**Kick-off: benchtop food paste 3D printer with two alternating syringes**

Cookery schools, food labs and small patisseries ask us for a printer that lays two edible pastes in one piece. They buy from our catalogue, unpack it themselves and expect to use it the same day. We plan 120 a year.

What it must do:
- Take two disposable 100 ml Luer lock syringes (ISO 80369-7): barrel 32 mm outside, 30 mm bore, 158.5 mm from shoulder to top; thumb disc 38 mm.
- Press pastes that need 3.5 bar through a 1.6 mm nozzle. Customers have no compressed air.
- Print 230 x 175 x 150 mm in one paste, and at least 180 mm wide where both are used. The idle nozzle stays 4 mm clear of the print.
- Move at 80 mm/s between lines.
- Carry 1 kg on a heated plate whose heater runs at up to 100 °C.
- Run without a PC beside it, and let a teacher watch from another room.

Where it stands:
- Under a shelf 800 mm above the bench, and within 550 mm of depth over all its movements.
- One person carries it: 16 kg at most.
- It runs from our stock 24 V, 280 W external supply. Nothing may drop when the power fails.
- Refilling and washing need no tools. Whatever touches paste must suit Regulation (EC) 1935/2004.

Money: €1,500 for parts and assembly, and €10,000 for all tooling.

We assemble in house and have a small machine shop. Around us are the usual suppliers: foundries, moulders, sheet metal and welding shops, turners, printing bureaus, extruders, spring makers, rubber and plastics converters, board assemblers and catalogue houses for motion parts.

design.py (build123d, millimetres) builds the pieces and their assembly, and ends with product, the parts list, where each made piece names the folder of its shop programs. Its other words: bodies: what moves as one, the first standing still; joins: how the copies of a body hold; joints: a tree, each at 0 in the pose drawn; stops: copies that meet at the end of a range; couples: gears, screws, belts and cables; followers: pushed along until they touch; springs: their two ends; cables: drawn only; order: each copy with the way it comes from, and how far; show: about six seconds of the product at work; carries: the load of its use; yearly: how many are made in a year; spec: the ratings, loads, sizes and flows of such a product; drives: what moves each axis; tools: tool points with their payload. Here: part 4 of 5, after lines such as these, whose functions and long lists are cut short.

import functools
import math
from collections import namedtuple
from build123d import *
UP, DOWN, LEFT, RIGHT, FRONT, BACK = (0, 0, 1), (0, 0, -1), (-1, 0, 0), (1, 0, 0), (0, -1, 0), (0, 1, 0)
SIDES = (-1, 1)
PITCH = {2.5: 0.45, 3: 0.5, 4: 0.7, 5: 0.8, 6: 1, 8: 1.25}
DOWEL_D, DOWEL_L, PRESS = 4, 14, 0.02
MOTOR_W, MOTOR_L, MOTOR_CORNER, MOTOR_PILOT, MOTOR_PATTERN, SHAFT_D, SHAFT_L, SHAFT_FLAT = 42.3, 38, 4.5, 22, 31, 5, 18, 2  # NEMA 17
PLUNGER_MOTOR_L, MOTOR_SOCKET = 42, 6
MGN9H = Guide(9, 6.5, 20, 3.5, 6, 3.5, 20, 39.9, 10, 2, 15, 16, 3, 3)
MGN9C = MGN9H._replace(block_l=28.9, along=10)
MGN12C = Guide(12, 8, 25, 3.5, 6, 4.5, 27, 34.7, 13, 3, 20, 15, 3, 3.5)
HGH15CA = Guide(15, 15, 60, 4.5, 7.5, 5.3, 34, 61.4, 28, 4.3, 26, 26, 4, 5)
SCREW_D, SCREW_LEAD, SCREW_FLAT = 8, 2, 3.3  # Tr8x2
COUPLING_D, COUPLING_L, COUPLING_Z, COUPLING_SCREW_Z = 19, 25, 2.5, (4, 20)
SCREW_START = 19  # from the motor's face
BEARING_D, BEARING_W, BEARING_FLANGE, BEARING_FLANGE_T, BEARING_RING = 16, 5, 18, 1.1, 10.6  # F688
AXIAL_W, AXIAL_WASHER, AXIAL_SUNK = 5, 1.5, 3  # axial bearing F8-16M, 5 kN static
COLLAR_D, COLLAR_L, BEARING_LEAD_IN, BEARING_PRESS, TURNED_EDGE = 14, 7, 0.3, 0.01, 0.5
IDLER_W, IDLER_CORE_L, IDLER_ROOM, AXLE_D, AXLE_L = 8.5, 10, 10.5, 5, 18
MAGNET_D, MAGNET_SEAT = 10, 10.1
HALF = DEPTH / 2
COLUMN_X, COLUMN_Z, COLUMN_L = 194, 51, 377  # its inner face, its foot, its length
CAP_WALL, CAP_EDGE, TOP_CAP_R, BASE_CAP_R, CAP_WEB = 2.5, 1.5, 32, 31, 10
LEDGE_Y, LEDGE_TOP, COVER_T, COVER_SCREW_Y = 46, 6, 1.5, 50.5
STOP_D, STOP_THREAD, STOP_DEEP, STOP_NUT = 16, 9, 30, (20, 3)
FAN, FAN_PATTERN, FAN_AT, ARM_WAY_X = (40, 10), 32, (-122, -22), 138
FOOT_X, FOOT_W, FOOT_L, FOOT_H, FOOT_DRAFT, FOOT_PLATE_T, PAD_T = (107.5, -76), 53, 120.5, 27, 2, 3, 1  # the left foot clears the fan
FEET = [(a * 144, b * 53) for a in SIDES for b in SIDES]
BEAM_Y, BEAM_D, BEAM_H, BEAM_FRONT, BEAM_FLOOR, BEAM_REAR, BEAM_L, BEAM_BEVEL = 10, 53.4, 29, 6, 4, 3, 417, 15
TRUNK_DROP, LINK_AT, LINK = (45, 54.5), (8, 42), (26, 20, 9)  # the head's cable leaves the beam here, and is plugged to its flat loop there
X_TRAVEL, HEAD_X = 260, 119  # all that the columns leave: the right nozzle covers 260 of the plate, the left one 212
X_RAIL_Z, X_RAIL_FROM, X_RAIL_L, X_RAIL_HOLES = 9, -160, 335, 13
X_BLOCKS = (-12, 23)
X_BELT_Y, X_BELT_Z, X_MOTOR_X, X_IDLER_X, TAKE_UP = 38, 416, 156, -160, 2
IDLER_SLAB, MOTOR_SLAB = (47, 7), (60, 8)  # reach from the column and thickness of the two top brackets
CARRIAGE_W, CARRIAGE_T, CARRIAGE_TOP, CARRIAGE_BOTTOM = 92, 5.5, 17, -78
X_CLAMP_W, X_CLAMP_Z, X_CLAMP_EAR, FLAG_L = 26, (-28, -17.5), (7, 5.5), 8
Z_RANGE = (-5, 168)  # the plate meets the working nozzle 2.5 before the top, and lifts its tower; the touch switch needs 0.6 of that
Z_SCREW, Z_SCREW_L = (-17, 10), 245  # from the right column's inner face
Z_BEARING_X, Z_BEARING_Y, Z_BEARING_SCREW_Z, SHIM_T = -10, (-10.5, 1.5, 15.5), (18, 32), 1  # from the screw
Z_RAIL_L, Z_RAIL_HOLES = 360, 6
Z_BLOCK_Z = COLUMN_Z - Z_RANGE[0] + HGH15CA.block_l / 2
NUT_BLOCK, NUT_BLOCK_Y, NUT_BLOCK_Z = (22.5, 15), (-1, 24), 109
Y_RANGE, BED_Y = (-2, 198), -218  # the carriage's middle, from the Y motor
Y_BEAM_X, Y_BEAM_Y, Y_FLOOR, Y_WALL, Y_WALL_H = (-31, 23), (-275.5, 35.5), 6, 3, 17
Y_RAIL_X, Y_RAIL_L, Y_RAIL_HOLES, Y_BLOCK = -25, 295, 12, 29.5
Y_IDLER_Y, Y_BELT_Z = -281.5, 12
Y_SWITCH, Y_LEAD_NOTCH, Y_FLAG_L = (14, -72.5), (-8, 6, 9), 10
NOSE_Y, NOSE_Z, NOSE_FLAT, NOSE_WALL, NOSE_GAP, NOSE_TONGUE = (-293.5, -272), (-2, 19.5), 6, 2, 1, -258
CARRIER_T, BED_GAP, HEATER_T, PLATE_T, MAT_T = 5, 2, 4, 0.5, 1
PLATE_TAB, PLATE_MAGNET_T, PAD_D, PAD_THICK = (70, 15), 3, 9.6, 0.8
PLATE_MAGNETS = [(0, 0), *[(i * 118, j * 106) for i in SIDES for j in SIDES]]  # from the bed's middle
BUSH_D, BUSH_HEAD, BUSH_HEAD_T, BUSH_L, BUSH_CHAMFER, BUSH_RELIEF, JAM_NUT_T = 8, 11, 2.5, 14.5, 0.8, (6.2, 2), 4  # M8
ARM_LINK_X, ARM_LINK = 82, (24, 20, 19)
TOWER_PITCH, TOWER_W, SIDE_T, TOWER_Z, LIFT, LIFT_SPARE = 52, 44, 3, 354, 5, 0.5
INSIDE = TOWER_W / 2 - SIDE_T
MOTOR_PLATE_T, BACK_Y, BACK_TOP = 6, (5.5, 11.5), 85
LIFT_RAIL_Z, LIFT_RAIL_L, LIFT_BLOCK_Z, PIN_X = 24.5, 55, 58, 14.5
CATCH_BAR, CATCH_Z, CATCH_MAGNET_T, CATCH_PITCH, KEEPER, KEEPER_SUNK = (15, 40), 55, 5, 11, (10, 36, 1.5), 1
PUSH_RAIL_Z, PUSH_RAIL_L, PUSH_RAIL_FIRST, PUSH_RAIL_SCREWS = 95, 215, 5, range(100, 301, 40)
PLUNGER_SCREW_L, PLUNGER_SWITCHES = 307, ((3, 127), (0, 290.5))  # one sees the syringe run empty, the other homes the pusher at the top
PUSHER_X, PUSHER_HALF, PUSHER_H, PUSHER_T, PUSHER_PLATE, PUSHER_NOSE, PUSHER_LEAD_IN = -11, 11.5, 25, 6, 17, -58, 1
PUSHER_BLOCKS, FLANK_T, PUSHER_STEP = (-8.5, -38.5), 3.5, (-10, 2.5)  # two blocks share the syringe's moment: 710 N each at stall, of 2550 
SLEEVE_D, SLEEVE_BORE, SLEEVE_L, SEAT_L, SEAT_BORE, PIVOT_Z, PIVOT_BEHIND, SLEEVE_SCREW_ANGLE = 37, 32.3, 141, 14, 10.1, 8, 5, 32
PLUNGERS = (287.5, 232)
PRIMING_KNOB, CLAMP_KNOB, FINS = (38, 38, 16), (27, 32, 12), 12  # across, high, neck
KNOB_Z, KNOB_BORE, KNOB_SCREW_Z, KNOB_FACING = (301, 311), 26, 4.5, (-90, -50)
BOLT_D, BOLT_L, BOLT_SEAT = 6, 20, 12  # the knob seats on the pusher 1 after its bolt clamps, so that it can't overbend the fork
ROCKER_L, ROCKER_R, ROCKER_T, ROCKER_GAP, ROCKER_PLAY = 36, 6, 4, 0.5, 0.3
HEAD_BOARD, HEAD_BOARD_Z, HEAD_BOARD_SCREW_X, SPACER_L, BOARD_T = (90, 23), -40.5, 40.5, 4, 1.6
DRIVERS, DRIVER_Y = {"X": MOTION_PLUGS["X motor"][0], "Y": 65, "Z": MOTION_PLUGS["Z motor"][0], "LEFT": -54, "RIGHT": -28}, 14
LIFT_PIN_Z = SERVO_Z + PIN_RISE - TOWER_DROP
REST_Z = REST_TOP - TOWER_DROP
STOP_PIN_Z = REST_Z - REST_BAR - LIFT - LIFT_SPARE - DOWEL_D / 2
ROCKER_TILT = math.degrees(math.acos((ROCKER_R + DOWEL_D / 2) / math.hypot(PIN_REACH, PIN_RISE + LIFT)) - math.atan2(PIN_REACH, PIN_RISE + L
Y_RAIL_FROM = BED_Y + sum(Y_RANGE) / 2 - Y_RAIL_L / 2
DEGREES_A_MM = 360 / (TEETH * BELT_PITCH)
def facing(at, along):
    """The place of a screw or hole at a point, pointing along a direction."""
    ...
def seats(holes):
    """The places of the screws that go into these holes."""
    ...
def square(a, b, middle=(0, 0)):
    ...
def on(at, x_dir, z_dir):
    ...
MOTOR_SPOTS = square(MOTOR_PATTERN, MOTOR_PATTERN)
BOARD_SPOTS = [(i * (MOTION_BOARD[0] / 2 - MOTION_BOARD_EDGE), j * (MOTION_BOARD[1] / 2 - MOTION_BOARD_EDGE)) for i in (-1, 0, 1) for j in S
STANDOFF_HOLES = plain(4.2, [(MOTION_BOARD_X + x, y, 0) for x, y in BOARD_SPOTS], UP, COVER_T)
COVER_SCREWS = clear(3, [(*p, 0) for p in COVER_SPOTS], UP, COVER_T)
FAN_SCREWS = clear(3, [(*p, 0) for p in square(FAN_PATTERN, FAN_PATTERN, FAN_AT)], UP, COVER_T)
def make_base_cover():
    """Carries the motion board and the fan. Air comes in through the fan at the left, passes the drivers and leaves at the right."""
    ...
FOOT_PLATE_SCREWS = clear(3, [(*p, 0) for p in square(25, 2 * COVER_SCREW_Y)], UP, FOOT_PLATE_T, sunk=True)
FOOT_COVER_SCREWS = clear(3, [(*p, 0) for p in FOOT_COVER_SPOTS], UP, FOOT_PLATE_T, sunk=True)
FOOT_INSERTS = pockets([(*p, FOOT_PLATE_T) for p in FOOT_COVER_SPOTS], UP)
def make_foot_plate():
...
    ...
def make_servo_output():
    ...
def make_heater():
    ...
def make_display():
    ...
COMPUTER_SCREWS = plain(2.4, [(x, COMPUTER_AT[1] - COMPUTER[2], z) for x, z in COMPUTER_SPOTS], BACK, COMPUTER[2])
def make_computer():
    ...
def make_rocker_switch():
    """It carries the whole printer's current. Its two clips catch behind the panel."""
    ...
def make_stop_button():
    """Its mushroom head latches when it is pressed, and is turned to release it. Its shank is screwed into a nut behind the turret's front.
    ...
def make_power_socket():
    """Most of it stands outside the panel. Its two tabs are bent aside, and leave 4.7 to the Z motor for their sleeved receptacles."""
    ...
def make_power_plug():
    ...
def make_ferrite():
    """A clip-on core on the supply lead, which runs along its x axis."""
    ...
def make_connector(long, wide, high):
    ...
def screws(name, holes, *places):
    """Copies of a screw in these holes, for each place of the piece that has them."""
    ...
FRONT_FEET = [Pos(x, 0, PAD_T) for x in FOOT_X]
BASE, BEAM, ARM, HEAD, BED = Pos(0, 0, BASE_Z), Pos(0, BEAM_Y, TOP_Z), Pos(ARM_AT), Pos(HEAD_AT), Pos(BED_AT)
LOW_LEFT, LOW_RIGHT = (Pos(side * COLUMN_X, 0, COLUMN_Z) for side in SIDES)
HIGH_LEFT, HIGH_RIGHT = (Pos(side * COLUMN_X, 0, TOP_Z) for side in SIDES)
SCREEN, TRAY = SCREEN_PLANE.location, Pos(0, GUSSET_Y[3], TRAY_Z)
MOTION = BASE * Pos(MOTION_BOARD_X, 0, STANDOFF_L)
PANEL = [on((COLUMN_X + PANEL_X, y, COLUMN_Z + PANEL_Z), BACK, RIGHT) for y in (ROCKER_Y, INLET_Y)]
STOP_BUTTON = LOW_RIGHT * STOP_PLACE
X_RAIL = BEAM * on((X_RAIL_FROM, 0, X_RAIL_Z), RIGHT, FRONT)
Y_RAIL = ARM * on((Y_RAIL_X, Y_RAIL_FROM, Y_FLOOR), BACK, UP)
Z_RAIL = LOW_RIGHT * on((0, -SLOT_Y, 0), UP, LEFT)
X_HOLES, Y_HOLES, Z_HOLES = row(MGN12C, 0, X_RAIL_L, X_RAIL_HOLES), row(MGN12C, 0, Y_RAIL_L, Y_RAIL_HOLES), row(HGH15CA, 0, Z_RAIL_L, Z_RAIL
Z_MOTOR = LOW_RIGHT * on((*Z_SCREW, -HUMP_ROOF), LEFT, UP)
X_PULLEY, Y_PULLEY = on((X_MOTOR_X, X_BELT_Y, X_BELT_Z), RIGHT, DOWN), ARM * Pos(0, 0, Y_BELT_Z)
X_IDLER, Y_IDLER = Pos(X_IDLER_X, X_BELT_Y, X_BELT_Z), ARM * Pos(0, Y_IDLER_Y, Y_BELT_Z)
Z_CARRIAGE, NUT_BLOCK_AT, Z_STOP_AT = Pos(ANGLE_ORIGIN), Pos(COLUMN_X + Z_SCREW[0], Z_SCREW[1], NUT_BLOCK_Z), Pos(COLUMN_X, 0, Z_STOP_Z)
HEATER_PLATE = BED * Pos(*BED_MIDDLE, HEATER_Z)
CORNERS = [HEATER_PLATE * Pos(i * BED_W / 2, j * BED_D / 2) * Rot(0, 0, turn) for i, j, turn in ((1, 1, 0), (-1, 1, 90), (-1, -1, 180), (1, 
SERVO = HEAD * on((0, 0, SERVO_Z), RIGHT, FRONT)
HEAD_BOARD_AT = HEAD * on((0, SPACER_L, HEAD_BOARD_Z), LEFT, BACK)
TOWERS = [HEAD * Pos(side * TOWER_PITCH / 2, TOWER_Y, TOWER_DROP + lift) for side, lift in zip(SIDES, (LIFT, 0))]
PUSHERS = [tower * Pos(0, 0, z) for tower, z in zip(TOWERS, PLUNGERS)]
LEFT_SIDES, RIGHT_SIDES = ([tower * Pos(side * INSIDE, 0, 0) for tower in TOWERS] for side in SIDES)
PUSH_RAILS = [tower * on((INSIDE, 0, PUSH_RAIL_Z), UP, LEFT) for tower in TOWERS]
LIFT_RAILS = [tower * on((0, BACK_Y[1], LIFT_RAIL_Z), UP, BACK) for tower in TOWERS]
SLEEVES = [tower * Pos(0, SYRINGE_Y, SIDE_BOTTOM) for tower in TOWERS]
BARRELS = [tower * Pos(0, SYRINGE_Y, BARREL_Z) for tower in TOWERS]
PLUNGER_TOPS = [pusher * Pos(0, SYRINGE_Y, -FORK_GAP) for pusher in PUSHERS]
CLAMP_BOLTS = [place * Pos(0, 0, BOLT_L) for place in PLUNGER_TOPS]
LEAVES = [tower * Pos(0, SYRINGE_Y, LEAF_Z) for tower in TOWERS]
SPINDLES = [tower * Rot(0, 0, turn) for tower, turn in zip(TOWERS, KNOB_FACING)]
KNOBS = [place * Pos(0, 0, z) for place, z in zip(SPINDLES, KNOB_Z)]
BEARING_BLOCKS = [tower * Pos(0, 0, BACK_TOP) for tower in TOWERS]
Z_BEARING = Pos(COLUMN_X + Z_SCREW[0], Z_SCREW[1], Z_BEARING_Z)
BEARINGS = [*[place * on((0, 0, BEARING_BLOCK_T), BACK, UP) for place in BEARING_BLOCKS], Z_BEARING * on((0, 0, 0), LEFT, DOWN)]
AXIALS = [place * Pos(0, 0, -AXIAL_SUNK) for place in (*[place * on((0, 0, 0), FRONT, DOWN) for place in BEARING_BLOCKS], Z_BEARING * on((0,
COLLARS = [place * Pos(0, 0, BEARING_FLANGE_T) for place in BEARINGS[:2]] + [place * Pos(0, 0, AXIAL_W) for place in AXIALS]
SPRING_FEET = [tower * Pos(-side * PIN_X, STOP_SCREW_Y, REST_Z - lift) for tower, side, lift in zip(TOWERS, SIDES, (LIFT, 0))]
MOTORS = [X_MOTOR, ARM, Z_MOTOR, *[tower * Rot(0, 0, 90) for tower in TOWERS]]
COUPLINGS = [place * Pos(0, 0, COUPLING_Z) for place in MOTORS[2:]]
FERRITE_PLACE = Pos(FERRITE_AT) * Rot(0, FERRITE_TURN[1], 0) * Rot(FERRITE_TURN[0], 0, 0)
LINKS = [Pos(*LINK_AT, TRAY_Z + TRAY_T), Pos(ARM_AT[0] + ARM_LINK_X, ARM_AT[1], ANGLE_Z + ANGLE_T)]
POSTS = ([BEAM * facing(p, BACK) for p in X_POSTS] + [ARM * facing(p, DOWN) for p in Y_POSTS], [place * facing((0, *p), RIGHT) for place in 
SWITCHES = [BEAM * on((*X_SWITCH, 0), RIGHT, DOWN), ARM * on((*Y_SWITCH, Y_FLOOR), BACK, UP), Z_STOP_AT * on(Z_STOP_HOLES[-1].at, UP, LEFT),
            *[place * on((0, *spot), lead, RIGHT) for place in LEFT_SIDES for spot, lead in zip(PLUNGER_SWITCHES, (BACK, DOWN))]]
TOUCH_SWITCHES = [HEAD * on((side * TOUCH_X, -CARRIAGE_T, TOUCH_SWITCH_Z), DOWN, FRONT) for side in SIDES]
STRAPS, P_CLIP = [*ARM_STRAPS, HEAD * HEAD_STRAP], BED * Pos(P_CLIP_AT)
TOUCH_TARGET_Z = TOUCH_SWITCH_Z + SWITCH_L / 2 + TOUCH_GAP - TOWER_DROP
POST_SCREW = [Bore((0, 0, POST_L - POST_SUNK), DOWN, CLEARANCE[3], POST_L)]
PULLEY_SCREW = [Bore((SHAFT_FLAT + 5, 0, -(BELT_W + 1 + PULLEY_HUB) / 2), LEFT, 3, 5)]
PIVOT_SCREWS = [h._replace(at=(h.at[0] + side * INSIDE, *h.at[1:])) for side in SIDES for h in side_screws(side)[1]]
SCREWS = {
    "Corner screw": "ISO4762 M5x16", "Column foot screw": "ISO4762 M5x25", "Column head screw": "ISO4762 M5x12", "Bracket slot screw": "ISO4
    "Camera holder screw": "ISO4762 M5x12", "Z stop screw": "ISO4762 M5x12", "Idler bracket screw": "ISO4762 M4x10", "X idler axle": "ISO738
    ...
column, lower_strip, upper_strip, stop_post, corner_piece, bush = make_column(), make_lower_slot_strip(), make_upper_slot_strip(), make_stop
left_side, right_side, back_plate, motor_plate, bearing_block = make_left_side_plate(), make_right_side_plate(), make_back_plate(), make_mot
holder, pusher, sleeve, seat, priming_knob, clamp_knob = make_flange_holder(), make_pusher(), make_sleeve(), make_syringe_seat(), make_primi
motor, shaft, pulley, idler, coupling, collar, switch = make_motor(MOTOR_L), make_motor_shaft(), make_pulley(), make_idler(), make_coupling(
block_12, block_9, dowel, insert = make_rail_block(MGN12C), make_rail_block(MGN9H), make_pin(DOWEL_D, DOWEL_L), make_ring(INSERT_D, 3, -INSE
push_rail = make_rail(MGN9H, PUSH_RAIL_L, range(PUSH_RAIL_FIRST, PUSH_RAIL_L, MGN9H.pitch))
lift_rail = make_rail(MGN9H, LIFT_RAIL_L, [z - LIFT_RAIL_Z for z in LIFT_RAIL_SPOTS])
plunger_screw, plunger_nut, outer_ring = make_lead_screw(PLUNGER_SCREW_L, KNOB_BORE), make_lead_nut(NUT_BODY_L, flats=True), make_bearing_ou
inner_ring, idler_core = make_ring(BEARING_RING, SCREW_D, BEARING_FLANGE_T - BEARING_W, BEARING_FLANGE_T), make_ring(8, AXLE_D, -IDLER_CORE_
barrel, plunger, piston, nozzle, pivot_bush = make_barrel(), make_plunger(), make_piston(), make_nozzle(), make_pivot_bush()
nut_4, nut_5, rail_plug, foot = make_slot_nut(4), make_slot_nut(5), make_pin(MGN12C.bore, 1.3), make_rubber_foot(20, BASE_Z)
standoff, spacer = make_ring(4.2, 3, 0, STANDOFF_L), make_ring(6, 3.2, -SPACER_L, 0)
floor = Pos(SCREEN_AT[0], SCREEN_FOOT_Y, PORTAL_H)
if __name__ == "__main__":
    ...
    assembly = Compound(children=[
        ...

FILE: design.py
        HIGH_RIGHT * make_right_top_cap(),  # Right top cap-1
        *screws("Top cap screw", top_cap_screws(-1), HIGH_LEFT) + screws("Top cap screw", top_cap_screws(1), HIGH_RIGHT),  # Top cap screw
        *screws("Grip screw", grip_screws(-1), HIGH_LEFT) + screws("Grip screw", grip_screws(1), HIGH_RIGHT),  # Grip screw
        LOW_LEFT * make_left_base_cap(),  # Left base cap-1
        LOW_RIGHT * make_right_base_cap(),  # Right base cap-1
        *screws("Base cap screw", base_cap_screws(-1), LOW_LEFT) + screws("Base cap screw", base_cap_screws(1), LOW_RIGHT),  # Base cap screw
        BASE * make_base_cover(),  # Base cover-1
        *screws("Base cover screw", COVER_SCREWS, BASE),  # Base cover screw
        *[BASE * Pos(h.at) * standoff for h in STANDOFF_HOLES],  # Standoff
        MOTION * make_motion_board(),  # Motion board-1
        *screws("Motion board screw", MOTION_BOARD_SCREWS, MOTION),  # Motion board screw
        *[MOTION * Pos(x, DRIVER_Y, BOARD_T) * make_driver() for x in DRIVERS.values()],  # Stepper driver
        BASE * Pos(*FAN_AT, COVER_T) * make_fan(),  # Fan-1
        *screws("Fan screw", FAN_SCREWS, BASE),  # Fan screw
        *[BASE * Pos(*h.at[:2], COVER_T + FAN[1]) * make_nut(3, 2.4) for h in FAN_SCREWS],  # Fan nut
        *[BASE * Pos(*p) * foot for p in FEET],  # Rubber foot
        *[place * make_foot_plate() for place in FRONT_FEET],  # Foot plate
        *[place * make_foot_cover() for place in FRONT_FEET],  # Foot cover

        *[front * place * insert for front in FRONT_FEET for place in seats(FOOT_INSERTS)],  # Foot insert
        *screws("Foot cover screw", FOOT_COVER_SCREWS, *FRONT_FEET),  # Foot cover screw
        *screws("Foot plate screw", FOOT_PLATE_SCREWS, *FRONT_FEET),  # Foot plate screw
        *[place * Pos(0, 13 - HALF - FOOT_L) * make_rubber_foot(16, PAD_T) for place in FRONT_FEET],  # Foot pad
        PANEL[0] * make_rocker_switch(),  # Main switch-1
        PANEL[1] * make_power_socket(),  # Power socket-1
        PANEL[1] * make_power_plug(),  # Power plug-1
        STOP_BUTTON * make_stop_button(),  # Stop button-1
        STOP_BUTTON * make_ring(STOP_NUT[0], STOP_D, -CAP_WALL - STOP_NUT[1], -CAP_WALL),  # Stop nut-1
        FERRITE_PLACE * make_ferrite(),  # Ferrite-1
        LINKS[0] * make_connector(*LINK),  # Head loop connector-1
        LINKS[1] * make_connector(*ARM_LINK),  # Arm connector-1

        SCREEN * make_screen_housing(),  # Screen housing-1
        SCREEN * make_screen_bezel(),  # Screen bezel-1
        SCREEN * make_display(),  # Touch display-1
        SCREEN * make_computer(),  # Screen computer-1
        *screws("Computer screw", COMPUTER_SCREWS, SCREEN),  # Computer screw
        *screws("Display screw", DISPLAY_SCREWS, SCREEN),  # Display screw
        *[floor * facing((side * SCREEN_FOOT_X, 0, 0), UP) * insert for side in SIDES],  # Screen insert
        *screws("Screen screw", SCREEN_SCREWS, BEAM),  # Screen screw

        MOTORS[0] * motor,  # X motor-1
        MOTORS[0] * shaft,  # X motor shaft-1
        MOTORS[1] * motor,  # Y motor-1
        MOTORS[1] * shaft,  # Y motor shaft-1
        MOTORS[2] * motor,  # Z motor-1
        MOTORS[2] * shaft,  # Z motor shaft-1
        *[place * make_motor(PLUNGER_MOTOR_L) for place in MOTORS[3:]],  # Plunger motor
        *[place * shaft for place in MOTORS[3:]],  # Plunger motor shaft
        *[place * coupling for place in COUPLINGS],  # Coupling
        *screws("Coupling set screw", COUPLING_SCREWS, *COUPLINGS),  # Coupling set screw
        *[place * pulley for place in (X_PULLEY, Y_PULLEY)],  # Pulley
        *screws("Pulley set screw", PULLEY_SCREW, X_PULLEY, Y_PULLEY),  # Pulley set screw
        *[place * idler for place in (X_IDLER, Y_IDLER)],  # Idler
        *[place * idler_core for place in (X_IDLER, Y_IDLER)],  # Idler core
        *[place * stop_post for place in POSTS[0] + POSTS[1]],  # Stop post
        *screws("Axis post screw", POST_SCREW, *POSTS[0]),  # Axis post screw
        *screws("Tower post screw", POST_SCREW, *POSTS[1]),  # Tower post screw
        *[place * switch for place in SWITCHES],  # Home switch
        *[place * switch for place in TOUCH_SWITCHES],  # Nozzle touch switch
        *screws("Switch screw", SWITCH_SCREW, *SWITCHES, *TOUCH_SWITCHES),  # Switch screw

        X_RAIL * make_rail(MGN12C, X_RAIL_L, X_HOLES),  # X rail-1
        *screws("X rail screw", rail_holes(MGN12C, X_HOLES), X_RAIL),  # X rail screw
        *[X_RAIL * Pos(x, 0, MGN12C.height - 1.3) * rail_plug for x in X_HOLES],  # Rail plug
        *[X_RAIL * Pos(HEAD_X + x - X_RAIL_FROM, 0, 0) * block_12 for x in X_BLOCKS],  # X rail block
        *screws("X motor screw", X_MOTOR_SCREWS, HIGH_RIGHT),  # X motor screw
        X_IDLER * facing((0, 0, -IDLER_CORE_L / 2), UP) * make_screw(SCREWS["X idler axle"]),  # X idler axle-1
        BEAM * Pos(X_IDLER_X, BELT_LINE, BEAM_FLOOR) * make_ring(10, 5.3, 0, 1),  # Axle washer-1
        BEAM * Pos(X_IDLER_X, BELT_LINE, BEAM_FLOOR + 1) * make_nut(5, 4.7, 1.5),  # Axle nut-1
        HIGH_LEFT * facing((IDLER_REACH + AXLE_D / 2 + 10, X_BELT_Y, -IDLER_SLAB[1] / 2), LEFT) * make_screw(SCREWS["Belt jack screw"]),  # Belt jack screw-1
        X_IDLER * make_belt(X_MOTOR_X - X_IDLER_X),  # X belt-1

        Z_RAIL * make_rail(HGH15CA, Z_RAIL_L, Z_HOLES),  # Z rail-1
        *[Z_RAIL * Pos(z, 0, 0) * nut_4 for z in Z_HOLES],  # Rail nut
        *screws("Z rail screw", rail_holes(HGH15CA, Z_HOLES), Z_RAIL),  # Z rail screw
        Z_RAIL * Pos(Z_BLOCK_Z - COLUMN_Z, 0, 0) * make_rail_block(HGH15CA),  # Z rail block-1
        *screws("Z motor screw", Z_MOTOR_SCREWS, LOW_RIGHT),  # Z motor screw
        Z_MOTOR * Pos(0, 0, SCREW_START) * make_lead_screw(Z_SCREW_L),  # Z lead screw-1
        COUPLINGS[0] * make_ring(10, SCREW_D + 0.1, COUPLING_L, COUPLING_L + SHIM_T),  # Bearing spacer-1
        Z_BEARING * make_z_bearing_block(),  # Z bearing block-1
        *screws("Z bearing screw", Z_BEARING_SCREWS, Z_BEARING),  # Z bearing screw
        Z_CARRIAGE * make_z_carriage(),  # Z carriage-1
        *screws("Z block screw", Z_BLOCK_SCREWS, Z_CARRIAGE),  # Z block screw
        NUT_BLOCK_AT * make_nut_block(),  # Nut block-1
        NUT_BLOCK_AT * make_lead_nut(NUT_BLOCK[1] + 8),  # Z lead nut-1
        NUT_BLOCK_AT * facing(Z_FLAG_AT, FRONT) * Pos(0, 0, -Z_FLAG_SUNK) * dowel,  # Z home flag-1
        *screws("Nut block screw", NUT_BLOCK_SCREWS, Z_CARRIAGE),  # Nut block screw
        *screws("Lead nut screw", NUT_SCREWS, NUT_BLOCK_AT) + screws("Lead nut screw", NUT_SCREWS[:2], *[place * Pos(0, 0, -PUSHER_H) for place in PUSHERS]),  # Lead nut screw
        Z_STOP_AT * make_z_stop(),  # Z stop-1
        *screws("Z stop screw", Z_STOP_SCREW, Z_STOP_AT),  # Z stop screw

        ARM * make_z_arm(),  # Z arm-1
        *screws("Arm screw", ARM_SCREWS, ARM),  # Arm screw
        ARM * make_y_drive_cover(),  # Y drive cover-1
        *screws("Drive cover screw", ARM_COVER_SCREWS, ARM),  # Drive cover screw
        *screws("Cover lug screw", ARM_LUG_SCREW, ARM),  # Cover lug screw
        ARM * make_y_beam(),  # Y beam-1
        *screws("Y beam screw", Y_BEAM_SCREWS, ARM),  # Y beam screw
        *screws("Y motor screw", Y_MOTOR_SCREWS, ARM),  # Y motor screw
        Y_RAIL * make_rail(MGN12C, Y_RAIL_L, Y_HOLES),  # Y rail-1
        *screws("Y rail screw", rail_holes(MGN12C, Y_HOLES), Y_RAIL),  # Y rail screw
        *[Y_RAIL * Pos(BED_Y + side * Y_BLOCK - Y_RAIL_FROM, 0, 0) * block_12 for side in SIDES],  # Y rail block
        ARM * make_y_nose(),  # Y nose-1
        ARM * Pos(0, Y_IDLER_Y, NOSE_Z[1] - AXLE_L) * make_pin(AXLE_D, AXLE_L),  # Y idler axle-1
        ARM * facing(JACK_AT, FRONT) * insert,  # Nose insert-1
        ARM * facing((JACK_AT[0], Y_BEAM_Y[0] - 10, JACK_AT[2]), BACK) * make_screw(SCREWS["Belt jack screw"]),  # Belt jack screw-2
        *screws("Nose screw", NOSE_SCREWS, ARM),  # Nose screw
        Y_IDLER * Rot(0, 0, 90) * make_belt(-Y_IDLER_Y),  # Y belt-1

        BED * make_bed_carrier(),  # Bed carrier-1
        *screws("Y block screw", Y_BLOCK_SCREWS, BED),  # Y block screw
        BED * facing(Y_FLAG_AT, UP) * make_pin(DOWEL_D, Y_FLAG_L),  # Y home flag-1
        BED * make_y_belt_clamp(),  # Y belt clamp-1
        *[BED * Pos(*h.at[:2], 0) * insert for h in Y_CLAMP_SCREWS],  # Clamp insert
        *screws("Y clamp screw", Y_CLAMP_SCREWS, BED),  # Y clamp screw
        *[BED * Pos(*p, HEATER_Z) * bush for p in BUSHES],  # Levelling bush
        *[BED * Pos(*p, -JAM_NUT_T) * make_nut(BUSH_D, JAM_NUT_T) for p in BUSHES],  # Jam nut
        BED * Pos(SPACER_AT) * make_ring(8, 4.3, CARRIER_T, HEATER_Z),  # Bed spacer-1
        P_CLIP * make_p_clip(),  # Heater cable clip-1
        *screws("Heater clip screw", P_CLIP_SCREW, P_CLIP),  # Heater clip screw
        HEATER_PLATE * make_heater_plate(),  # Heater plate-1
        HEATER_PLATE * make_heater(),  # Bed heater-1
        *screws("Bed screw", BED_SCREWS, HEATER_PLATE),  # Bed screw
        *screws("Bed spacer screw", BED_SPACER_SCREW, HEATER_PLATE),  # Bed spacer screw
        *[HEATER_PLATE * Pos(p) * make_magnet(PLATE_MAGNET_T) for p in PLATE_MAGNETS],  # Plate magnet
        *[place * corner_piece for place in CORNERS],  # Corner piece
        *screws("Corner piece screw", CLIP_SCREWS, *CORNERS),  # Corner piece screw
        HEATER_PLATE * Pos(0, 0, HEATER_T) * make_print_plate(),  # Print plate-1
        *[HEATER_PLATE * Pos(*p, HEATER_T - PAD_THICK) * make_plate_pad() for p in PLATE_MAGNETS],  # Plate pad

        HEAD * make_carriage_plate(),  # Carriage plate-1
        *screws("X block screw", X_BLOCK_SCREWS, HEAD),  # X block screw
        HEAD * make_x_belt_clamp(),  # X belt clamp-1
        *screws("X clamp screw", X_CLAMP_SCREWS, HEAD),  # X clamp screw
        HEAD * facing(FLAG_AT, UP) * make_pin(DOWEL_D, FLAG_L),  # X home flag-1
        HEAD * make_rest_block(),  # Rest block-1
        *screws("Rest block screw", REST_SCREWS, HEAD),  # Rest block screw
        SPRING_FEET[0] * make_left_balance_spring(),  # Left balance spring-1
        SPRING_FEET[1] * make_right_balance_spring(),  # Right balance spring-1
        SERVO * make_servo(),  # Changeover servo-1
        SERVO * make_servo_output(),  # Servo output-1
        *screws("Servo screw", SERVO_SCREWS, SERVO),  # Servo screw
        SERVO * Pos(0, 0, CARRIAGE_T + ROCKER_GAP) * Rot(0, 0, -ROCKER_TILT) * make_rocker(),  # Rocker-1
        SERVO * Pos(0, 0, ROCKER_FRONT) * make_screw(SCREWS["Rocker screw"]),  # Rocker screw-1
        HEAD_BOARD_AT * make_head_board(),  # Head board-1
        *[HEAD_BOARD_AT * Pos(h.at[0], 0, 0) * spacer for h in HEAD_BOARD_SCREWS],  # Board spacer
        *screws("Head board screw", HEAD_BOARD_SCREWS, HEAD_BOARD_AT),  # Head board screw
        *[place * Pos(LIFT_BLOCK_Z - LIFT_RAIL_Z - lift, 0, 0) * block_9 for place, lift in zip(LIFT_RAILS, (LIFT, 0))],  # Lift rail block
        *screws("Lift block screw", LIFT_BLOCK_SCREWS, HEAD),  # Lift block screw

        *[place * back_plate for place in TOWERS],  # Back plate
        *[place * lift_rail for place in LIFT_RAILS],  # Lift rail
        *screws("Lift rail screw", rail_holes(MGN9H, [z - LIFT_RAIL_Z for z in LIFT_RAIL_SPOTS]), *LIFT_RAILS),  # Lift rail screw
        *[place * facing((-side * PIN_X, BACK_Y[0], LIFT_PIN_Z), FRONT) * dowel for place, side in zip(TOWERS, SIDES)],  # Lift pin
        *[place * facing((-side * PIN_X, BACK_Y[0], STOP_PIN_Z), FRONT) * dowel for place, side in zip(TOWERS, SIDES)],  # Catch pin
        *[place * motor_plate for place in TOWERS],  # Motor plate
        *screws("Motor plate screw", MOTOR_PLATE_SCREWS, *TOWERS),  # Motor plate screw
        *screws("Plunger motor screw", PLUNGER_MOTOR_SCREWS, *TOWERS),  # Plunger motor screw
        *[place * left_side for place in LEFT_SIDES],  # Left side plate
        *[place * right_side for place in RIGHT_SIDES],  # Right side plate
        *screws("Left side screw", side_screws(-1)[0], *LEFT_SIDES),  # Left side screw
        *screws("Right side screw", side_screws(1)[0], *RIGHT_SIDES),  # Right side screw
        *[place * bearing_block for place in BEARING_BLOCKS],  # Bearing block
        *[place * Pos(-side * PIN_X, STOP_SCREW_Y, REST_Z + 30) * make_screw(SCREWS["Nozzle height screw"]) for place, side in zip(TOWERS, SIDES)],  # Nozzle height screw
        *[place * Pos(side * PIN_X, STOP_SCREW_Y, TOUCH_TARGET_Z + 12) * make_screw(SCREWS["Touch target screw"]) for place, side in zip(TOWERS, SIDES)],  # Touch target screw
        *[place * outer_ring for place in BEARINGS],  # Thrust bearing outer ring
        *[place * inner_ring for place in BEARINGS],  # Thrust bearing inner ring
        *[place * make_ring(BEARING_D, SCREW_D + 0.2, 0, AXIAL_WASHER) for place in AXIALS],  # Axial bearing housing washer
        *[place * make_ring(BEARING_D - 0.2, SCREW_D, AXIAL_WASHER, AXIAL_W) for place in AXIALS],  # Axial bearing shaft washer
        *[place * collar for place in COLLARS],  # Locking collar
        *screws("Collar set screw", COLLAR_SCREW, *COLLARS),  # Collar set screw
        *[place * Pos(0, 0, SCREW_START) * plunger_screw for place in SPINDLES],  # Plunger lead screw
        *[place * priming_knob for place in KNOBS],  # Priming knob
        *[place * facing((PRIMING_KNOB[2] / 2, 0, KNOB_SCREW_Z), LEFT) * insert for place in KNOBS],  # Knob insert
        *[place * facing((SCREW_FLAT + 5, 0, KNOB_SCREW_Z), LEFT) * make_screw(SCREWS["Knob set screw"]) for place in KNOBS],  # Knob set screw
        *[place * push_rail for place in PUSH_RAILS],  # Pusher rail
        *screws("Pusher rail screw", rail_holes(MGN9H, [z - PUSH_RAIL_Z for z in PUSH_RAIL_SCREWS]), *PUSH_RAILS),  # Pusher rail screw
        *[place * Pos(z + dz - PUSH_RAIL_Z, 0, 0) * make_rail_block(MGN9C) for place, z in zip(PUSH_RAILS, PLUNGERS) for dz in PUSHER_BLOCKS],  # Pusher rail block
        *[place * pusher for place in PUSHERS],  # Pusher
        *screws("Pusher screw", PUSHER_SCREWS, *PUSHERS),  # Pusher screw
        *screws("Flank screw", FLANK_SCREWS, *PUSHERS),  # Flank screw
        *[place * make_plunger_fork() for place in PUSHERS],  # Plunger fork
        *screws("Fork screw", FORK_HOLES, *PUSHERS),  # Fork screw
        *[place * Pos(0, 0, -PUSHER_H) * plunger_nut for place in PUSHERS],  # Plunger lead nut
        *[place * holder for place in TOWERS],  # Flange holder
        *[place * make_flange_spring() for place in LEAVES],  # Flange spring
        *screws("Flange spring screw", LEAF_SCREWS, *LEAVES),  # Flange spring screw
        *[place * make_catch_bar() for place in TOWERS],  # Catch bar
        *[place * seat * Pos(0, 0, -CATCH_MAGNET_T) * make_magnet(CATCH_MAGNET_T) for place in TOWERS for seat in seats(CATCH_SEATS)],  # Catch magnet
        *[place * sleeve for place in SLEEVES],  # Sleeve
        *[place * seat for place in SLEEVES],  # Syringe seat
        *screws("Sleeve screw", SLEEVE_SCREWS, *SLEEVES),  # Sleeve screw
        *[place * on((0, SLEEVE_D / 2 - KEEPER_SUNK, KEEPER_Z), RIGHT, BACK) * make_sleeve_keeper() for place in SLEEVES],  # Sleeve keeper
        *[place * facing((side * INSIDE, *PIVOT), (side, 0, 0)) * pivot_bush for place in TOWERS for side in SIDES],  # Pivot bush
        *screws("Pivot screw", PIVOT_SCREWS, *TOWERS),  # Pivot screw
        *[place * barrel for place in BARRELS],  # Syringe barrel
        *[place * nozzle for place in BARRELS],  # Nozzle
        *[place * plunger for place in PLUNGER_TOPS],  # Syringe plunger
        *[place * piston for place in PLUNGER_TOPS],  # Syringe piston
        *[place * Pos(0, 0, -BOLT_SEAT) * clamp_knob for place in CLAMP_BOLTS],  # Clamp knob
        *[place * make_screw(SCREWS["Clamp bolt"]) for place in CLAMP_BOLTS],  # Clamp bolt
    ])


# ================================================================ product
def made(name, material, finish, **more):
    return {name: {"folder": name.lower().replace(" ", "_"), "material": material, "finish": finish, **more}}


def bought(names, what, finish=None, material=None, **more):
    """One or more pieces of a bought unit."""
    return {name: {"bought": what, **({"finish": finish} if finish else {}), **({"material": material} if material else {}), **more} for name in names.split(", ")}


def threads(m, spots, along, depth):
    return [{"male": False, "d": m, "pitch": PITCH[m], "from": list(at), "to": list(Vector(at) + Vector(along) * depth)} for at in spots]


def block_threads(guide):
    return threads(guide.screw, [(*p, guide.top) for p in square(guide.along, guide.across)], DOWN, guide.thread)


def c(name, first=1, last=None):
    """The names of copies."""
    return [f"{name}-{k}" for k in range(first, (last or first) + 1)]


def of(tower, name, count=1, before=0):
    """The copies that belong to the left (0) or right (1) tower."""
    return c(name, before + tower * count + 1, before + (tower + 1) * count)


def put(copies, way=None, travel=60):
    return {"put": copies, **({"from": list(way), "travel": travel} if way else {})}


def point(place, at=(0, 0, 0)):
    return [round(v, 3) for v in (place * Pos(at)).position]


EXTRUDED, PLATE, SHEET = "aluminium 6063-T6", "aluminium 6061-T6", "aluminium 5052-H32"
BLACK, BLACK_METAL, ANODISED, SILVER, STEEL, DARK_STEEL = "#17181a plastic", "#141517 paint", "#141517 anodised", "aluminium", "steel", "blackened steel"
STEPPER, PLUNGER_STEPPER = "NEMA 17 stepper motor 42 x 38, 1.8 deg, 0.42 N m, 1.5 A, 24 V", "NEMA 17 stepper motor 42 x 42, 1.8 deg, 0.48 N m, 1.5 A, 24 V"
MOTOR_THREADS = threads(3, [(*p, 0) for p in MOTOR_SPOTS], DOWN, 5)
BRIGHT_SCREWS = ("Sleeve screw", "Pivot screw", "Left side screw", "Right side screw", "Pusher rail screw", "Lead nut screw", "Bed screw", "Bed spacer screw", "Fork screw", "Flange spring screw")
SERVO_NAME = "digital servo 40 x 20 x 36, 1.9 N m, 5 V, 2.2 A at stall, with potentiometer"
SYRINGE = "100 ml Luer lock syringe, 30 mm bore"
STOP_NAME = "latching stop button with nut, M16x1, turned to release, break contact 3 A at 30 V DC"
PLUNGER_DRIVE, Z_DRIVE = f"Tr8x2 lead screw {PLUNGER_SCREW_L} long, one end flatted, with narrow-flanged brass nut", f"Tr8x2 lead screw {Z_SCREW_L} long with spring-loaded flange nut"
IDLER_NAME, BEARING_NAME, AXIAL_NAME = "GT2 idler, 20 teeth, on two ball bearings, 5 bore", "flanged ball bearing F688-2RS, 8 x 16 x 5", "axial ball bearing F8-16M, 8 x 16 x 5"

PIECES = {}

for entry in [
        made("Column", EXTRUDED, SILVER), made("Top beam", EXTRUDED, "#4c555c anodised"),
        *[made(name, EXTRUDED, ANODISED) for name in ("Base beam", "Top cover", "Y beam")],
        *[made(name, PLATE, ANODISED) for name in (
            "Left base bracket", "Right base bracket", "Idler bracket", "Motor bracket", "Z carriage", "Nut block", "Z stop", "Z arm", "Bed carrier", "Heater plate", "Corner piece",
            "Carriage plate", "Left side plate", "Right side plate", "Back plate", "Motor plate", "Bearing block", "Flange holder", "Pusher", "Sleeve", "Syringe seat", "Stop post",
            "Cap bracket", "Z bearing block", "Rest block", "Catch bar")], made("Plunger fork", "aluminium 7075-T6", ANODISED),
        *[made(name, "PA12", BLACK) for name in (
            "Left top cap", "Right top cap", "Left base cap", "Right base cap", "Foot cover", "Camera holder", "Screen housing", "Screen bezel", "Y drive cover", "Y nose",
            "X belt clamp", "Y belt clamp", "Priming knob", "Clamp knob", "Loop anchor", "Loop bracket", "Cable strap")],
        *[made(name, "TPE", BLACK, flexible=True) for name in ("Lower slot strip", "Upper slot strip")], made("Cable tray", SHEET, ANODISED), made("Rocker", "acetal (POM)", BLACK),
        made("Base cover", "steel DC01", BLACK_METAL), made("Foot plate", "structural steel S355", BLACK_METAL), made("Print plate", "stainless steel 316", "stainless steel"),
        made("Levelling bush", "stainless steel 303", "stainless steel", threads=[{"male": True, "d": BUSH_D, "pitch": PITCH[BUSH_D], "from": [0, 0, 0], "to": [0, 0, BUSH_RELIEF[1] - BUSH_L]}]),
        made("Pivot bush", "stainless steel 303", "stainless steel"), made("Flange spring", "stainless spring steel 301", "stainless steel", flexible=True),
        *[made(name, "stainless steel 430", "stainless steel") for name in ("Plate pad", "Sleeve keeper")],
        *[made(name, "stainless steel 304", "stainless steel") for name in ("Left balance spring", "Right balance spring")],
        made("Motion board", "FR4", "green plastic"), made("Head board", "FR4", "green plastic"),
        *[bought(name, what, "stainless steel" if name in BRIGHT_SCREWS else None) for name, what in SCREWS.items()],
        bought("Foot insert, Screen insert, Nose insert, Clamp insert, Knob insert", "INSERT M3x4"), bought("Standoff", "STANDOFF M3x6"),
        bought("Lift pin, Catch pin, Z home flag", "ISO2338 4x14"), bought("Y home flag", "ISO2338 4x10"),
        bought("X home flag", "grooved pin ISO 8740, 4 x 8", STEEL, STEEL), bought("Y idler axle", "grooved pin ISO 8740, 5 x 18", STEEL, STEEL),
        bought("Axle washer", "ISO7089 M5"), bought("Axle nut", "ISO7040 M5"), bought("Fan nut", "ISO4032 M3"), bought("Jam nut", f"ISO4035 M{BUSH_D}", "stainless steel"),
        bought("Catch magnet", f"MAGNET {MAGNET_D}x{CATCH_MAGNET_T}"), bought("Plate magnet", "SmCo disc magnet 10 x 3, nickel-plated, for 250 C", STEEL, "samarium cobalt", grams=2),
        bought("Rubber foot", "FOOT 20x4"), bought("Foot pad", "FOOT 16x1"), bought("Main switch", "rocker switch 21 x 15, 10 A at 28 V DC", BLACK, "PA6"),
        bought("Slot nut", "T-slot nut M5, slot 6", "zinc steel", STEEL, threads=threads(5, [(0, 0, -0.6)], DOWN, 5.2)),
        bought("Rail nut", "T-slot nut M4, slot 6", "zinc steel", STEEL, threads=threads(4, [(0, 0, -0.6)], DOWN, 5.2)),
        bought("Cable grommet", "slit nylon grommet for a 25 x 12 window", BLACK, "PA6"), bought("Cable bush", "slit barbed nylon cable bush 15 x 13.5 x 5", BLACK, "PA6"),
        bought("Lead bush", "slit barbed nylon cable bush 12 x 10.5 x 5", BLACK, "PA6"), bought("Board spacer", "nylon spacer 6 x 3.2 x 4", BLACK, "PA6"),
        bought("Strain relief bush", "slit nylon strain relief bush 15 x 8, for an 8 mm cable", BLACK, "PA6"), bought("Cable clip", "self-adhesive cable clip for a 2 mm lead", BLACK, "PA6"),
        bought("Heater cable clip", "heat-stabilised nylon P-clip for an 8 mm cable", BLACK, "PA6"), bought("Bed spacer", "stainless spacer 8 x 4.3 x 2", "stainless steel", "stainless steel 304"),
        bought("Fan", "axial fan 40 x 40 x 10, 24 V 1.2 W, 10 m3/h", BLACK, "PBT-GF30", grams=14),
        bought("Stepper driver", "TMC2209 stepper driver module with heat sink, 2 A r.m.s., current set by UART", "#2456a8 anodised", "aluminium", grams=5),
        bought("Rail plug", "rail hole plug C3", "#1c9c6c plastic", "acetal (POM)"),
        bought("X motor, Y motor, Z motor", STEPPER, BLACK_METAL, STEEL, grams=272, threads=MOTOR_THREADS), bought("X motor shaft, Y motor shaft, Z motor shaft", STEPPER, STEEL, STEEL),
        bought("Plunger motor", PLUNGER_STEPPER, BLACK_METAL, STEEL, grams=300, threads=MOTOR_THREADS), bought("Plunger motor shaft", PLUNGER_STEPPER, STEEL, STEEL),
        bought("X rail", "MGN12 profile rail 335 long", "#5d6a70 plated", STEEL), bought("Y rail", "MGN12 profile rail 295 long", STEEL, STEEL),
        bought("Z rail", "HGR15 profile rail 360 long", STEEL, STEEL),
        bought("Pusher rail", f"MGN9 profile rail {PUSH_RAIL_L} long, stainless", DARK_STEEL, "stainless steel 420"), bought("Lift rail", "MGN9 profile rail 55 long, stainless", STEEL, "stainless steel 420"),
        bought("X rail block, Y rail block", "MGN12C ball carriage block, preloaded", STEEL, STEEL, grams=34, threads=block_threads(MGN12C)),
        bought("Pusher rail block", "MGN9C ball carriage block, preloaded", DARK_STEEL, STEEL, grams=16, threads=block_threads(MGN9C)),
        bought("Lift rail block", "MGN9H ball carriage block, preloaded", DARK_STEEL, STEEL, grams=26, threads=block_threads(MGN9H)),
        bought("Z rail block", "HGH15CA ball carriage block, preloaded", STEEL, STEEL, grams=180, threads=block_threads(HGH15CA)),
        bought("Z lead screw", Z_DRIVE, "stainless steel", "stainless steel 304"), bought("Z lead nut", Z_DRIVE, BLACK, "acetal (POM)"),
        bought("Plunger lead screw", PLUNGER_DRIVE, DARK_STEEL, "stainless steel 304"), bought("Plunger lead nut", PLUNGER_DRIVE, "brass", "brass"),
        bought("Coupling", "helical coupling 19 x 25, bores 5 and 8", SILVER, "aluminium",
               threads=[t for z, bore in zip(COUPLING_SCREW_Z, (SHAFT_D, SCREW_D)) for t in threads(4, [(COUPLING_D / 2, 0, z)], LEFT, (COUPLING_D - bore) / 2)]),
        bought("Locking collar", "threaded locking collar Tr8x2, 14 x 7", DARK_STEEL, STEEL, threads=threads(4, [(COLLAR_D / 2, 0, COLLAR_SCREW[0].at[2])], LEFT, (COLLAR_D - SCREW_D) / 2)),
        bought("Bearing spacer", "shim ring 8 x 10 x 1", STEEL, STEEL),
        bought("Head loop connector", "keyed 20-way connector, round to flat cable, self-adhesive", BLACK, "PA6"),
        bought("Arm connector", "keyed 12-way distribution connector, 8 A, self-adhesive", BLACK, "PA6"),
        bought("Thrust bearing outer ring, Thrust bearing inner ring", BEARING_NAME, STEEL, STEEL), bought("Axial bearing housing washer, Axial bearing shaft washer", AXIAL_NAME, STEEL, STEEL),
        bought("Pulley", "GT2 pulley, 20 teeth, 5 bore", SILVER, "aluminium", threads=threads(3, [(8, 0, PULLEY_SCREW[0].at[2])], LEFT, 5.5)),
        bought("Idler", IDLER_NAME, ANODISED, "aluminium"), bought("Idler core", IDLER_NAME, STEEL, STEEL),
        bought("X belt", "GT2 toothed belt, 2 mm pitch, 6 wide, 672 long", "black rubber", "rubber"), bought("Y belt", "GT2 toothed belt, 2 mm pitch, 6 wide, 603 long", "black rubber", "rubber"),
        bought("Home switch", "inductive limit switch 8 x 7.4 x 23, top sensing, NPN, 24 V", BLACK, "PBT-GF30", grams=4),
        bought("Nozzle touch switch", "inductive limit switch 8 x 7.4 x 23, end sensing, NPN, 24 V", BLACK, "PBT-GF30", grams=4),
        bought("Changeover servo", SERVO_NAME, BLACK, "PA6-GF30", grams=55), bought("Servo output", SERVO_NAME, "brass", "brass", threads=threads(3, [(0, 0, ROCKER_FRONT - 0.2)], DOWN, 7)),
        bought("Syringe barrel", SYRINGE, "clear", "PP"), bought("Syringe plunger", SYRINGE, "#e4e7ee plastic", "PP"),
        bought("Syringe piston", SYRINGE, "#55585c rubber", "silicone"), bought("Nozzle", "Luer lock nozzle, 1.6 bore", "stainless steel", "stainless steel 316"),
        bought("Bed heater", "silicone heating mat 24 V 140 W with thermistor and thermal fuse", "black rubber", "silicone"),
        bought("Touch display", "5 inch capacitive touch display, 5 V", "#123f63 paint", "glass", grams=110, threads=threads(2.5, [(x, DISPLAY_BACK + 3, z) for x, z in DISPLAY_SPOTS], FRONT, 4)),
        bought("Screen computer", "eight-core single-board computer 75 x 40 with Ethernet, USB and Wi-Fi, 5 V 7 W", "green plastic", "FR4", grams=32),
        bought("Camera", "USB camera module 18 x 14, 5 V", BLACK, "ABS", grams=3),
        bought("Stop button", STOP_NAME, "red plastic", "PA6", threads=[{"male": True, "d": STOP_D, "pitch": 1, "from": [0, 0, 0], "to": [0, 0, -STOP_THREAD]}]),
        bought("Stop nut", STOP_NAME, BLACK, "PA6", threads=[{"male": False, "d": STOP_D, "pitch": 1, "from": [0, 0, -CAP_WALL], "to": [0, 0, -CAP_WALL - STOP_NUT[1]]}]),
        bought("Power socket", "keyed panel power socket, 24 V 13 A", BLACK, "PA6"), bought("Power plug", "keyed power plug of the 24 V 280 W supply", BLACK, "PA6"),
        bought("Ferrite", "clip-on ferrite for a 7 mm cable", BLACK, "PA6", grams=35)]:
    PIECES |= entry
PIECES["Bed carrier"]["threads"] = threads(BUSH_D, [(*p, CARRIER_T) for p in BUSHES], DOWN, CARRIER_T)

TOWER_NAMES = ("left", "right")
BODIES = {
    "frame": [],
    "X rotor": ["X motor shaft-1", "Pulley-1", "Pulley set screw-1"], "X idler": ["Idler-1"],
    "Z rotor": ["Z motor shaft-1", "Coupling-1", *c("Coupling set screw", 1, 2), "Z lead screw-1", "Bearing spacer-1", "Thrust bearing inner ring-3", "Axial bearing shaft washer-3",
                "Locking collar-5", "Collar set screw-5"],
    "arm": ["Z rail block-1", "Z carriage-1", *c("Z block screw", 1, 4), "Nut block-1", "Z lead nut-1", *c("Nut block screw", 1, 2), *c("Lead nut screw", 1, 4), "Z arm-1", *c("Arm screw", 1, 4),
            "Y drive cover-1", *c("Drive cover screw", 1, 2), "Cover lug screw-1", "Y beam-1", *c("Y beam screw", 1, 4), "Y motor-1", *c("Y motor screw", 1, 4), "Y rail-1", *c("Y rail screw", 1, Y_RAIL_HOLES),
            *c("Stop post", 3, 4), *c("Axis post screw", 3, 4), "Home switch-2", "Switch screw-2", "Y nose-1", "Y idler axle-1", "Idler core-2", "Nose insert-1", "Belt jack screw-2",
            *c("Nose screw", 1, 2), "Y belt-1", "Arm connector-1", "Z home flag-1", "Strain relief bush-1", "Loop bracket-1", *c("Loop bracket screw", 1, 2), "Cable strap-2", *c("Strap screw", 3, 4)],
    "Y rotor": ["Y motor shaft-1", "Pulley-2", "Pulley set screw-2"], "Y idler": ["Idler-2"],
    "bed": [*c("Y rail block", 1, 2), "Bed carrier-1", *c("Y block screw", 1, 8), "Y belt clamp-1", *c("Clamp insert", 1, 2), *c("Y clamp screw", 1, 2), *c("Levelling bush", 1, 3),
            "Heater plate-1", "Bed heater-1", *c("Bed screw", 1, 3), *c("Corner piece", 1, 4), *c("Corner piece screw", 1, 4), "Print plate-1", "Y home flag-1",
            *c("Jam nut", 1, 3), "Bed spacer-1", "Bed spacer screw-1", *c("Plate magnet", 1, 5), *c("Plate pad", 1, 5), "Heater cable clip-1", "Heater clip screw-1"],
    "head": [*c("X rail block", 1, 2), "Carriage plate-1", *c("X block screw", 1, 8), "X belt clamp-1", "X home flag-1", *c("X clamp screw", 1, 2), "Rest block-1", *c("Rest block screw", 1, 2),
             "Changeover servo-1", *c("Servo screw", 1, 4), "Head board-1", *c("Board spacer", 1, 2), *c("Head board screw", 1, 2), *c("Lift rail block", 1, 2), *c("Lift block screw", 1, 8),
             *c("Nozzle touch switch", 1, 2), *c("Switch screw", 8, 9), "Cable strap-3", *c("Strap screw", 5, 6)],
    "rocker": ["Servo output-1", "Rocker-1", "Rocker screw-1"]}
JOINS = [
    *[[name, "Base cover-1", "press"] for name in c("Standoff", 1, len(BOARD_SPOTS))], *[[name, "Base cover-1", "glue"] for name in c("Rubber foot", 1, 4)], *[[f"Foot pad-{k}", f"Foot plate-{k}", "glue"] for k in (1, 2)],
    *[[name, f"Foot cover-{k}", "press"] for k in (1, 2) for name in c("Foot insert", 4 * k - 3, 4 * k)], *[[name, "Screen housing-1", "press"] for name in c("Screen insert", 1, 2)],
    *[[name, "Y belt clamp-1", "press"] for name in c("Clamp insert", 1, 2)], ["X home flag-1", "X belt clamp-1", "press"],
    ["Y home flag-1", "Bed carrier-1", "press"], ["Z home flag-1", "Nut block-1", "press"], ["Thrust bearing outer ring-3", "Z bearing block-1", "press"],
    ["Nose insert-1", "Y nose-1", "press"], ["Y idler axle-1", "Y nose-1", "press"], *[[name, "X rail-1", "press"] for name in c("Rail plug", 1, X_RAIL_HOLES)],
    *[[name, "Column-1", "snap"] for name in c("Lower slot strip", 1, 2) + c("Upper slot strip", 1, 2)],
    ["Touch display-1", "Screen bezel-1", "glue"], ["Camera-1", "Camera holder-1", "glue"], ["Bed heater-1", "Heater plate-1", "glue"],
    *[join for magnet, pad in zip(c("Plate magnet", 1, 5), c("Plate pad", 1, 5)) for join in ([magnet, "Heater plate-1", "glue"], [pad, "Print plate-1", "weld"], [pad, magnet, "magnet"])],
    *[[name, "Motion board-1", "solder"] for name in c("Stepper driver", 1, len(DRIVERS))],
    ["Stop nut-1", "Right base cap-1", "glue"], ["Main switch-1", "Right base cap-1", "snap"], ["Power socket-1", "Right base cap-1", "snap"], ["Power plug-1", "Power socket-1", "press"],
    *[[name, host, "press"] for host, names in {
        "Base beam-1": ["Cable grommet-1"], "Top beam-1": ["Cable grommet-2", "Lead bush-1"], "Top cover-1": ["Cable bush-1"], "Column-1": ["Lead bush-2"], "Column-2": ["Lead bush-3"],
        "Z arm-1": ["Strain relief bush-1"]}.items() for name in names],
    ["Head loop connector-1", "Cable tray-1", "glue"], ["Arm connector-1", "Z carriage-1", "glue"], ["Rocker-1", "Servo output-1", "press"]]


def slide(name, base, body, place, way, ends):
    return {"name": name, "type": "slide", "on": base, "moves": body, "at": point(place), "axis": list(way), "range": list(ends)}


def spindle(body, base, place):
    return {"name": body, "type": "hinge", "on": base, "moves": body, "at": point(place), "axis": list(UP)}


def stops(joint, ends, *pairs):
    return [{"joint": joint, "at": at, "between": list(pair)} for at, pair in zip(ends, pairs)]


X_RANGE = (-X_TRAVEL / 2 - HEAD_X, X_TRAVEL / 2 - HEAD_X)
JOINTS = [
    slide("X", "frame", "head", HEAD, RIGHT, X_RANGE), slide("Z", "frame", "arm", Z_RAIL * Pos(Z_BLOCK_Z - COLUMN_Z, 0, 8), UP, Z_RANGE), slide("Y", "arm", "bed", BED, BACK, Y_RANGE),
    spindle("X rotor", "frame", X_PULLEY), spindle("X idler", "frame", X_IDLER), spindle("Z rotor", "frame", Z_MOTOR), spindle("Y rotor", "arm", Y_PULLEY), spindle("Y idler", "arm", Y_IDLER),
    {"name": "nozzle change", "type": "hinge", "on": "head", "moves": "rocker", "at": point(SERVO, (0, 0, CARRIAGE_T)), "axis": list(FRONT), "range": [0, round(2 * ROCKER_TILT, 2)]}]
STOPS = (stops("X", X_RANGE, ("X rail block-1", "Stop post-1"), ("X rail block-2", "Stop post-2")) + stops("Y", Y_RANGE, ("Y rail block-1", "Stop post-3"), ("Y rail block-2", "Stop post-4"))
         + stops("Z", Z_RANGE, ("Z rail block-1", "Right base bracket-1"), ("Nut block-1", "Z stop-1")))
# A motor's pulley drives its slide through the belt that is clamped to it, 40 mm a turn.
COUPLES = [
    {"follows": "X rotor", "drive": "X", "ratio": DEGREES_A_MM, "between": ["Pulley-1", "X belt clamp-1"], "belt": "X belt-1"},
    {"follows": "X idler", "drive": "X rotor", "between": ["Idler-1", "Pulley-1"], "belt": "X belt-1"},
    {"follows": "Y rotor", "drive": "Y", "ratio": -DEGREES_A_MM, "between": ["Pulley-2", "Y belt clamp-1"], "belt": "Y belt-1"},
    {"follows": "Y idler", "drive": "Y rotor", "between": ["Idler-2", "Pulley-2"], "belt": "Y belt-1"},
    {"follows": "Z rotor", "drive": "Z", "ratio": -360 / SCREW_LEAD, "between": ["Z lead screw-1", "Z lead nut-1"], "unit": True}]
# The controller sets each driver's current over a serial line, up to the motors' 1.5 A r.m.s., and lowers it at rest. Pulleys of 6.37 pitch radius; lead screws at a third efficiency.
# X and Y work at 1.2 A. The plungers work at 1.5 A: the paste and the piston ask 280 N, and a stalled syringe sees 7 bar, until the driver senses the stall.
# Z gives its rated force at 1.2 A, but prints and homes at 0.5 A, which limits it to 150 N.
DRIVES = [
    {"joint": "X", "by": ["X motor-1", "X motor shaft-1"], "rated": 40, "peak": 60, "speed": 100},
    {"joint": "Y", "by": ["Y motor-1", "Y motor shaft-1"], "rated": 40, "peak": 60, "speed": 100},
    {"joint": "Z", "by": ["Z motor-1", "Z motor shaft-1"], "rated": 250, "peak": 390, "speed": 12},
    {"joint": "nozzle change", "by": ["Changeover servo-1", "Servo output-1"], "rated": 0.6, "peak": 1.9, "speed": 180}]
FOLLOWERS, SPRINGS, TOWER_STEPS = [], [], []


def bearing_steps(k, radial, axial):
    """The two bearings of a lead screw go into their block from opposite sides."""
    return [put([f"Thrust bearing outer ring-{k}", f"Thrust bearing inner ring-{k}"], radial, 15), put([f"Axial bearing housing washer-{k}", f"Axial bearing shaft washer-{k}"], axial, 15)]
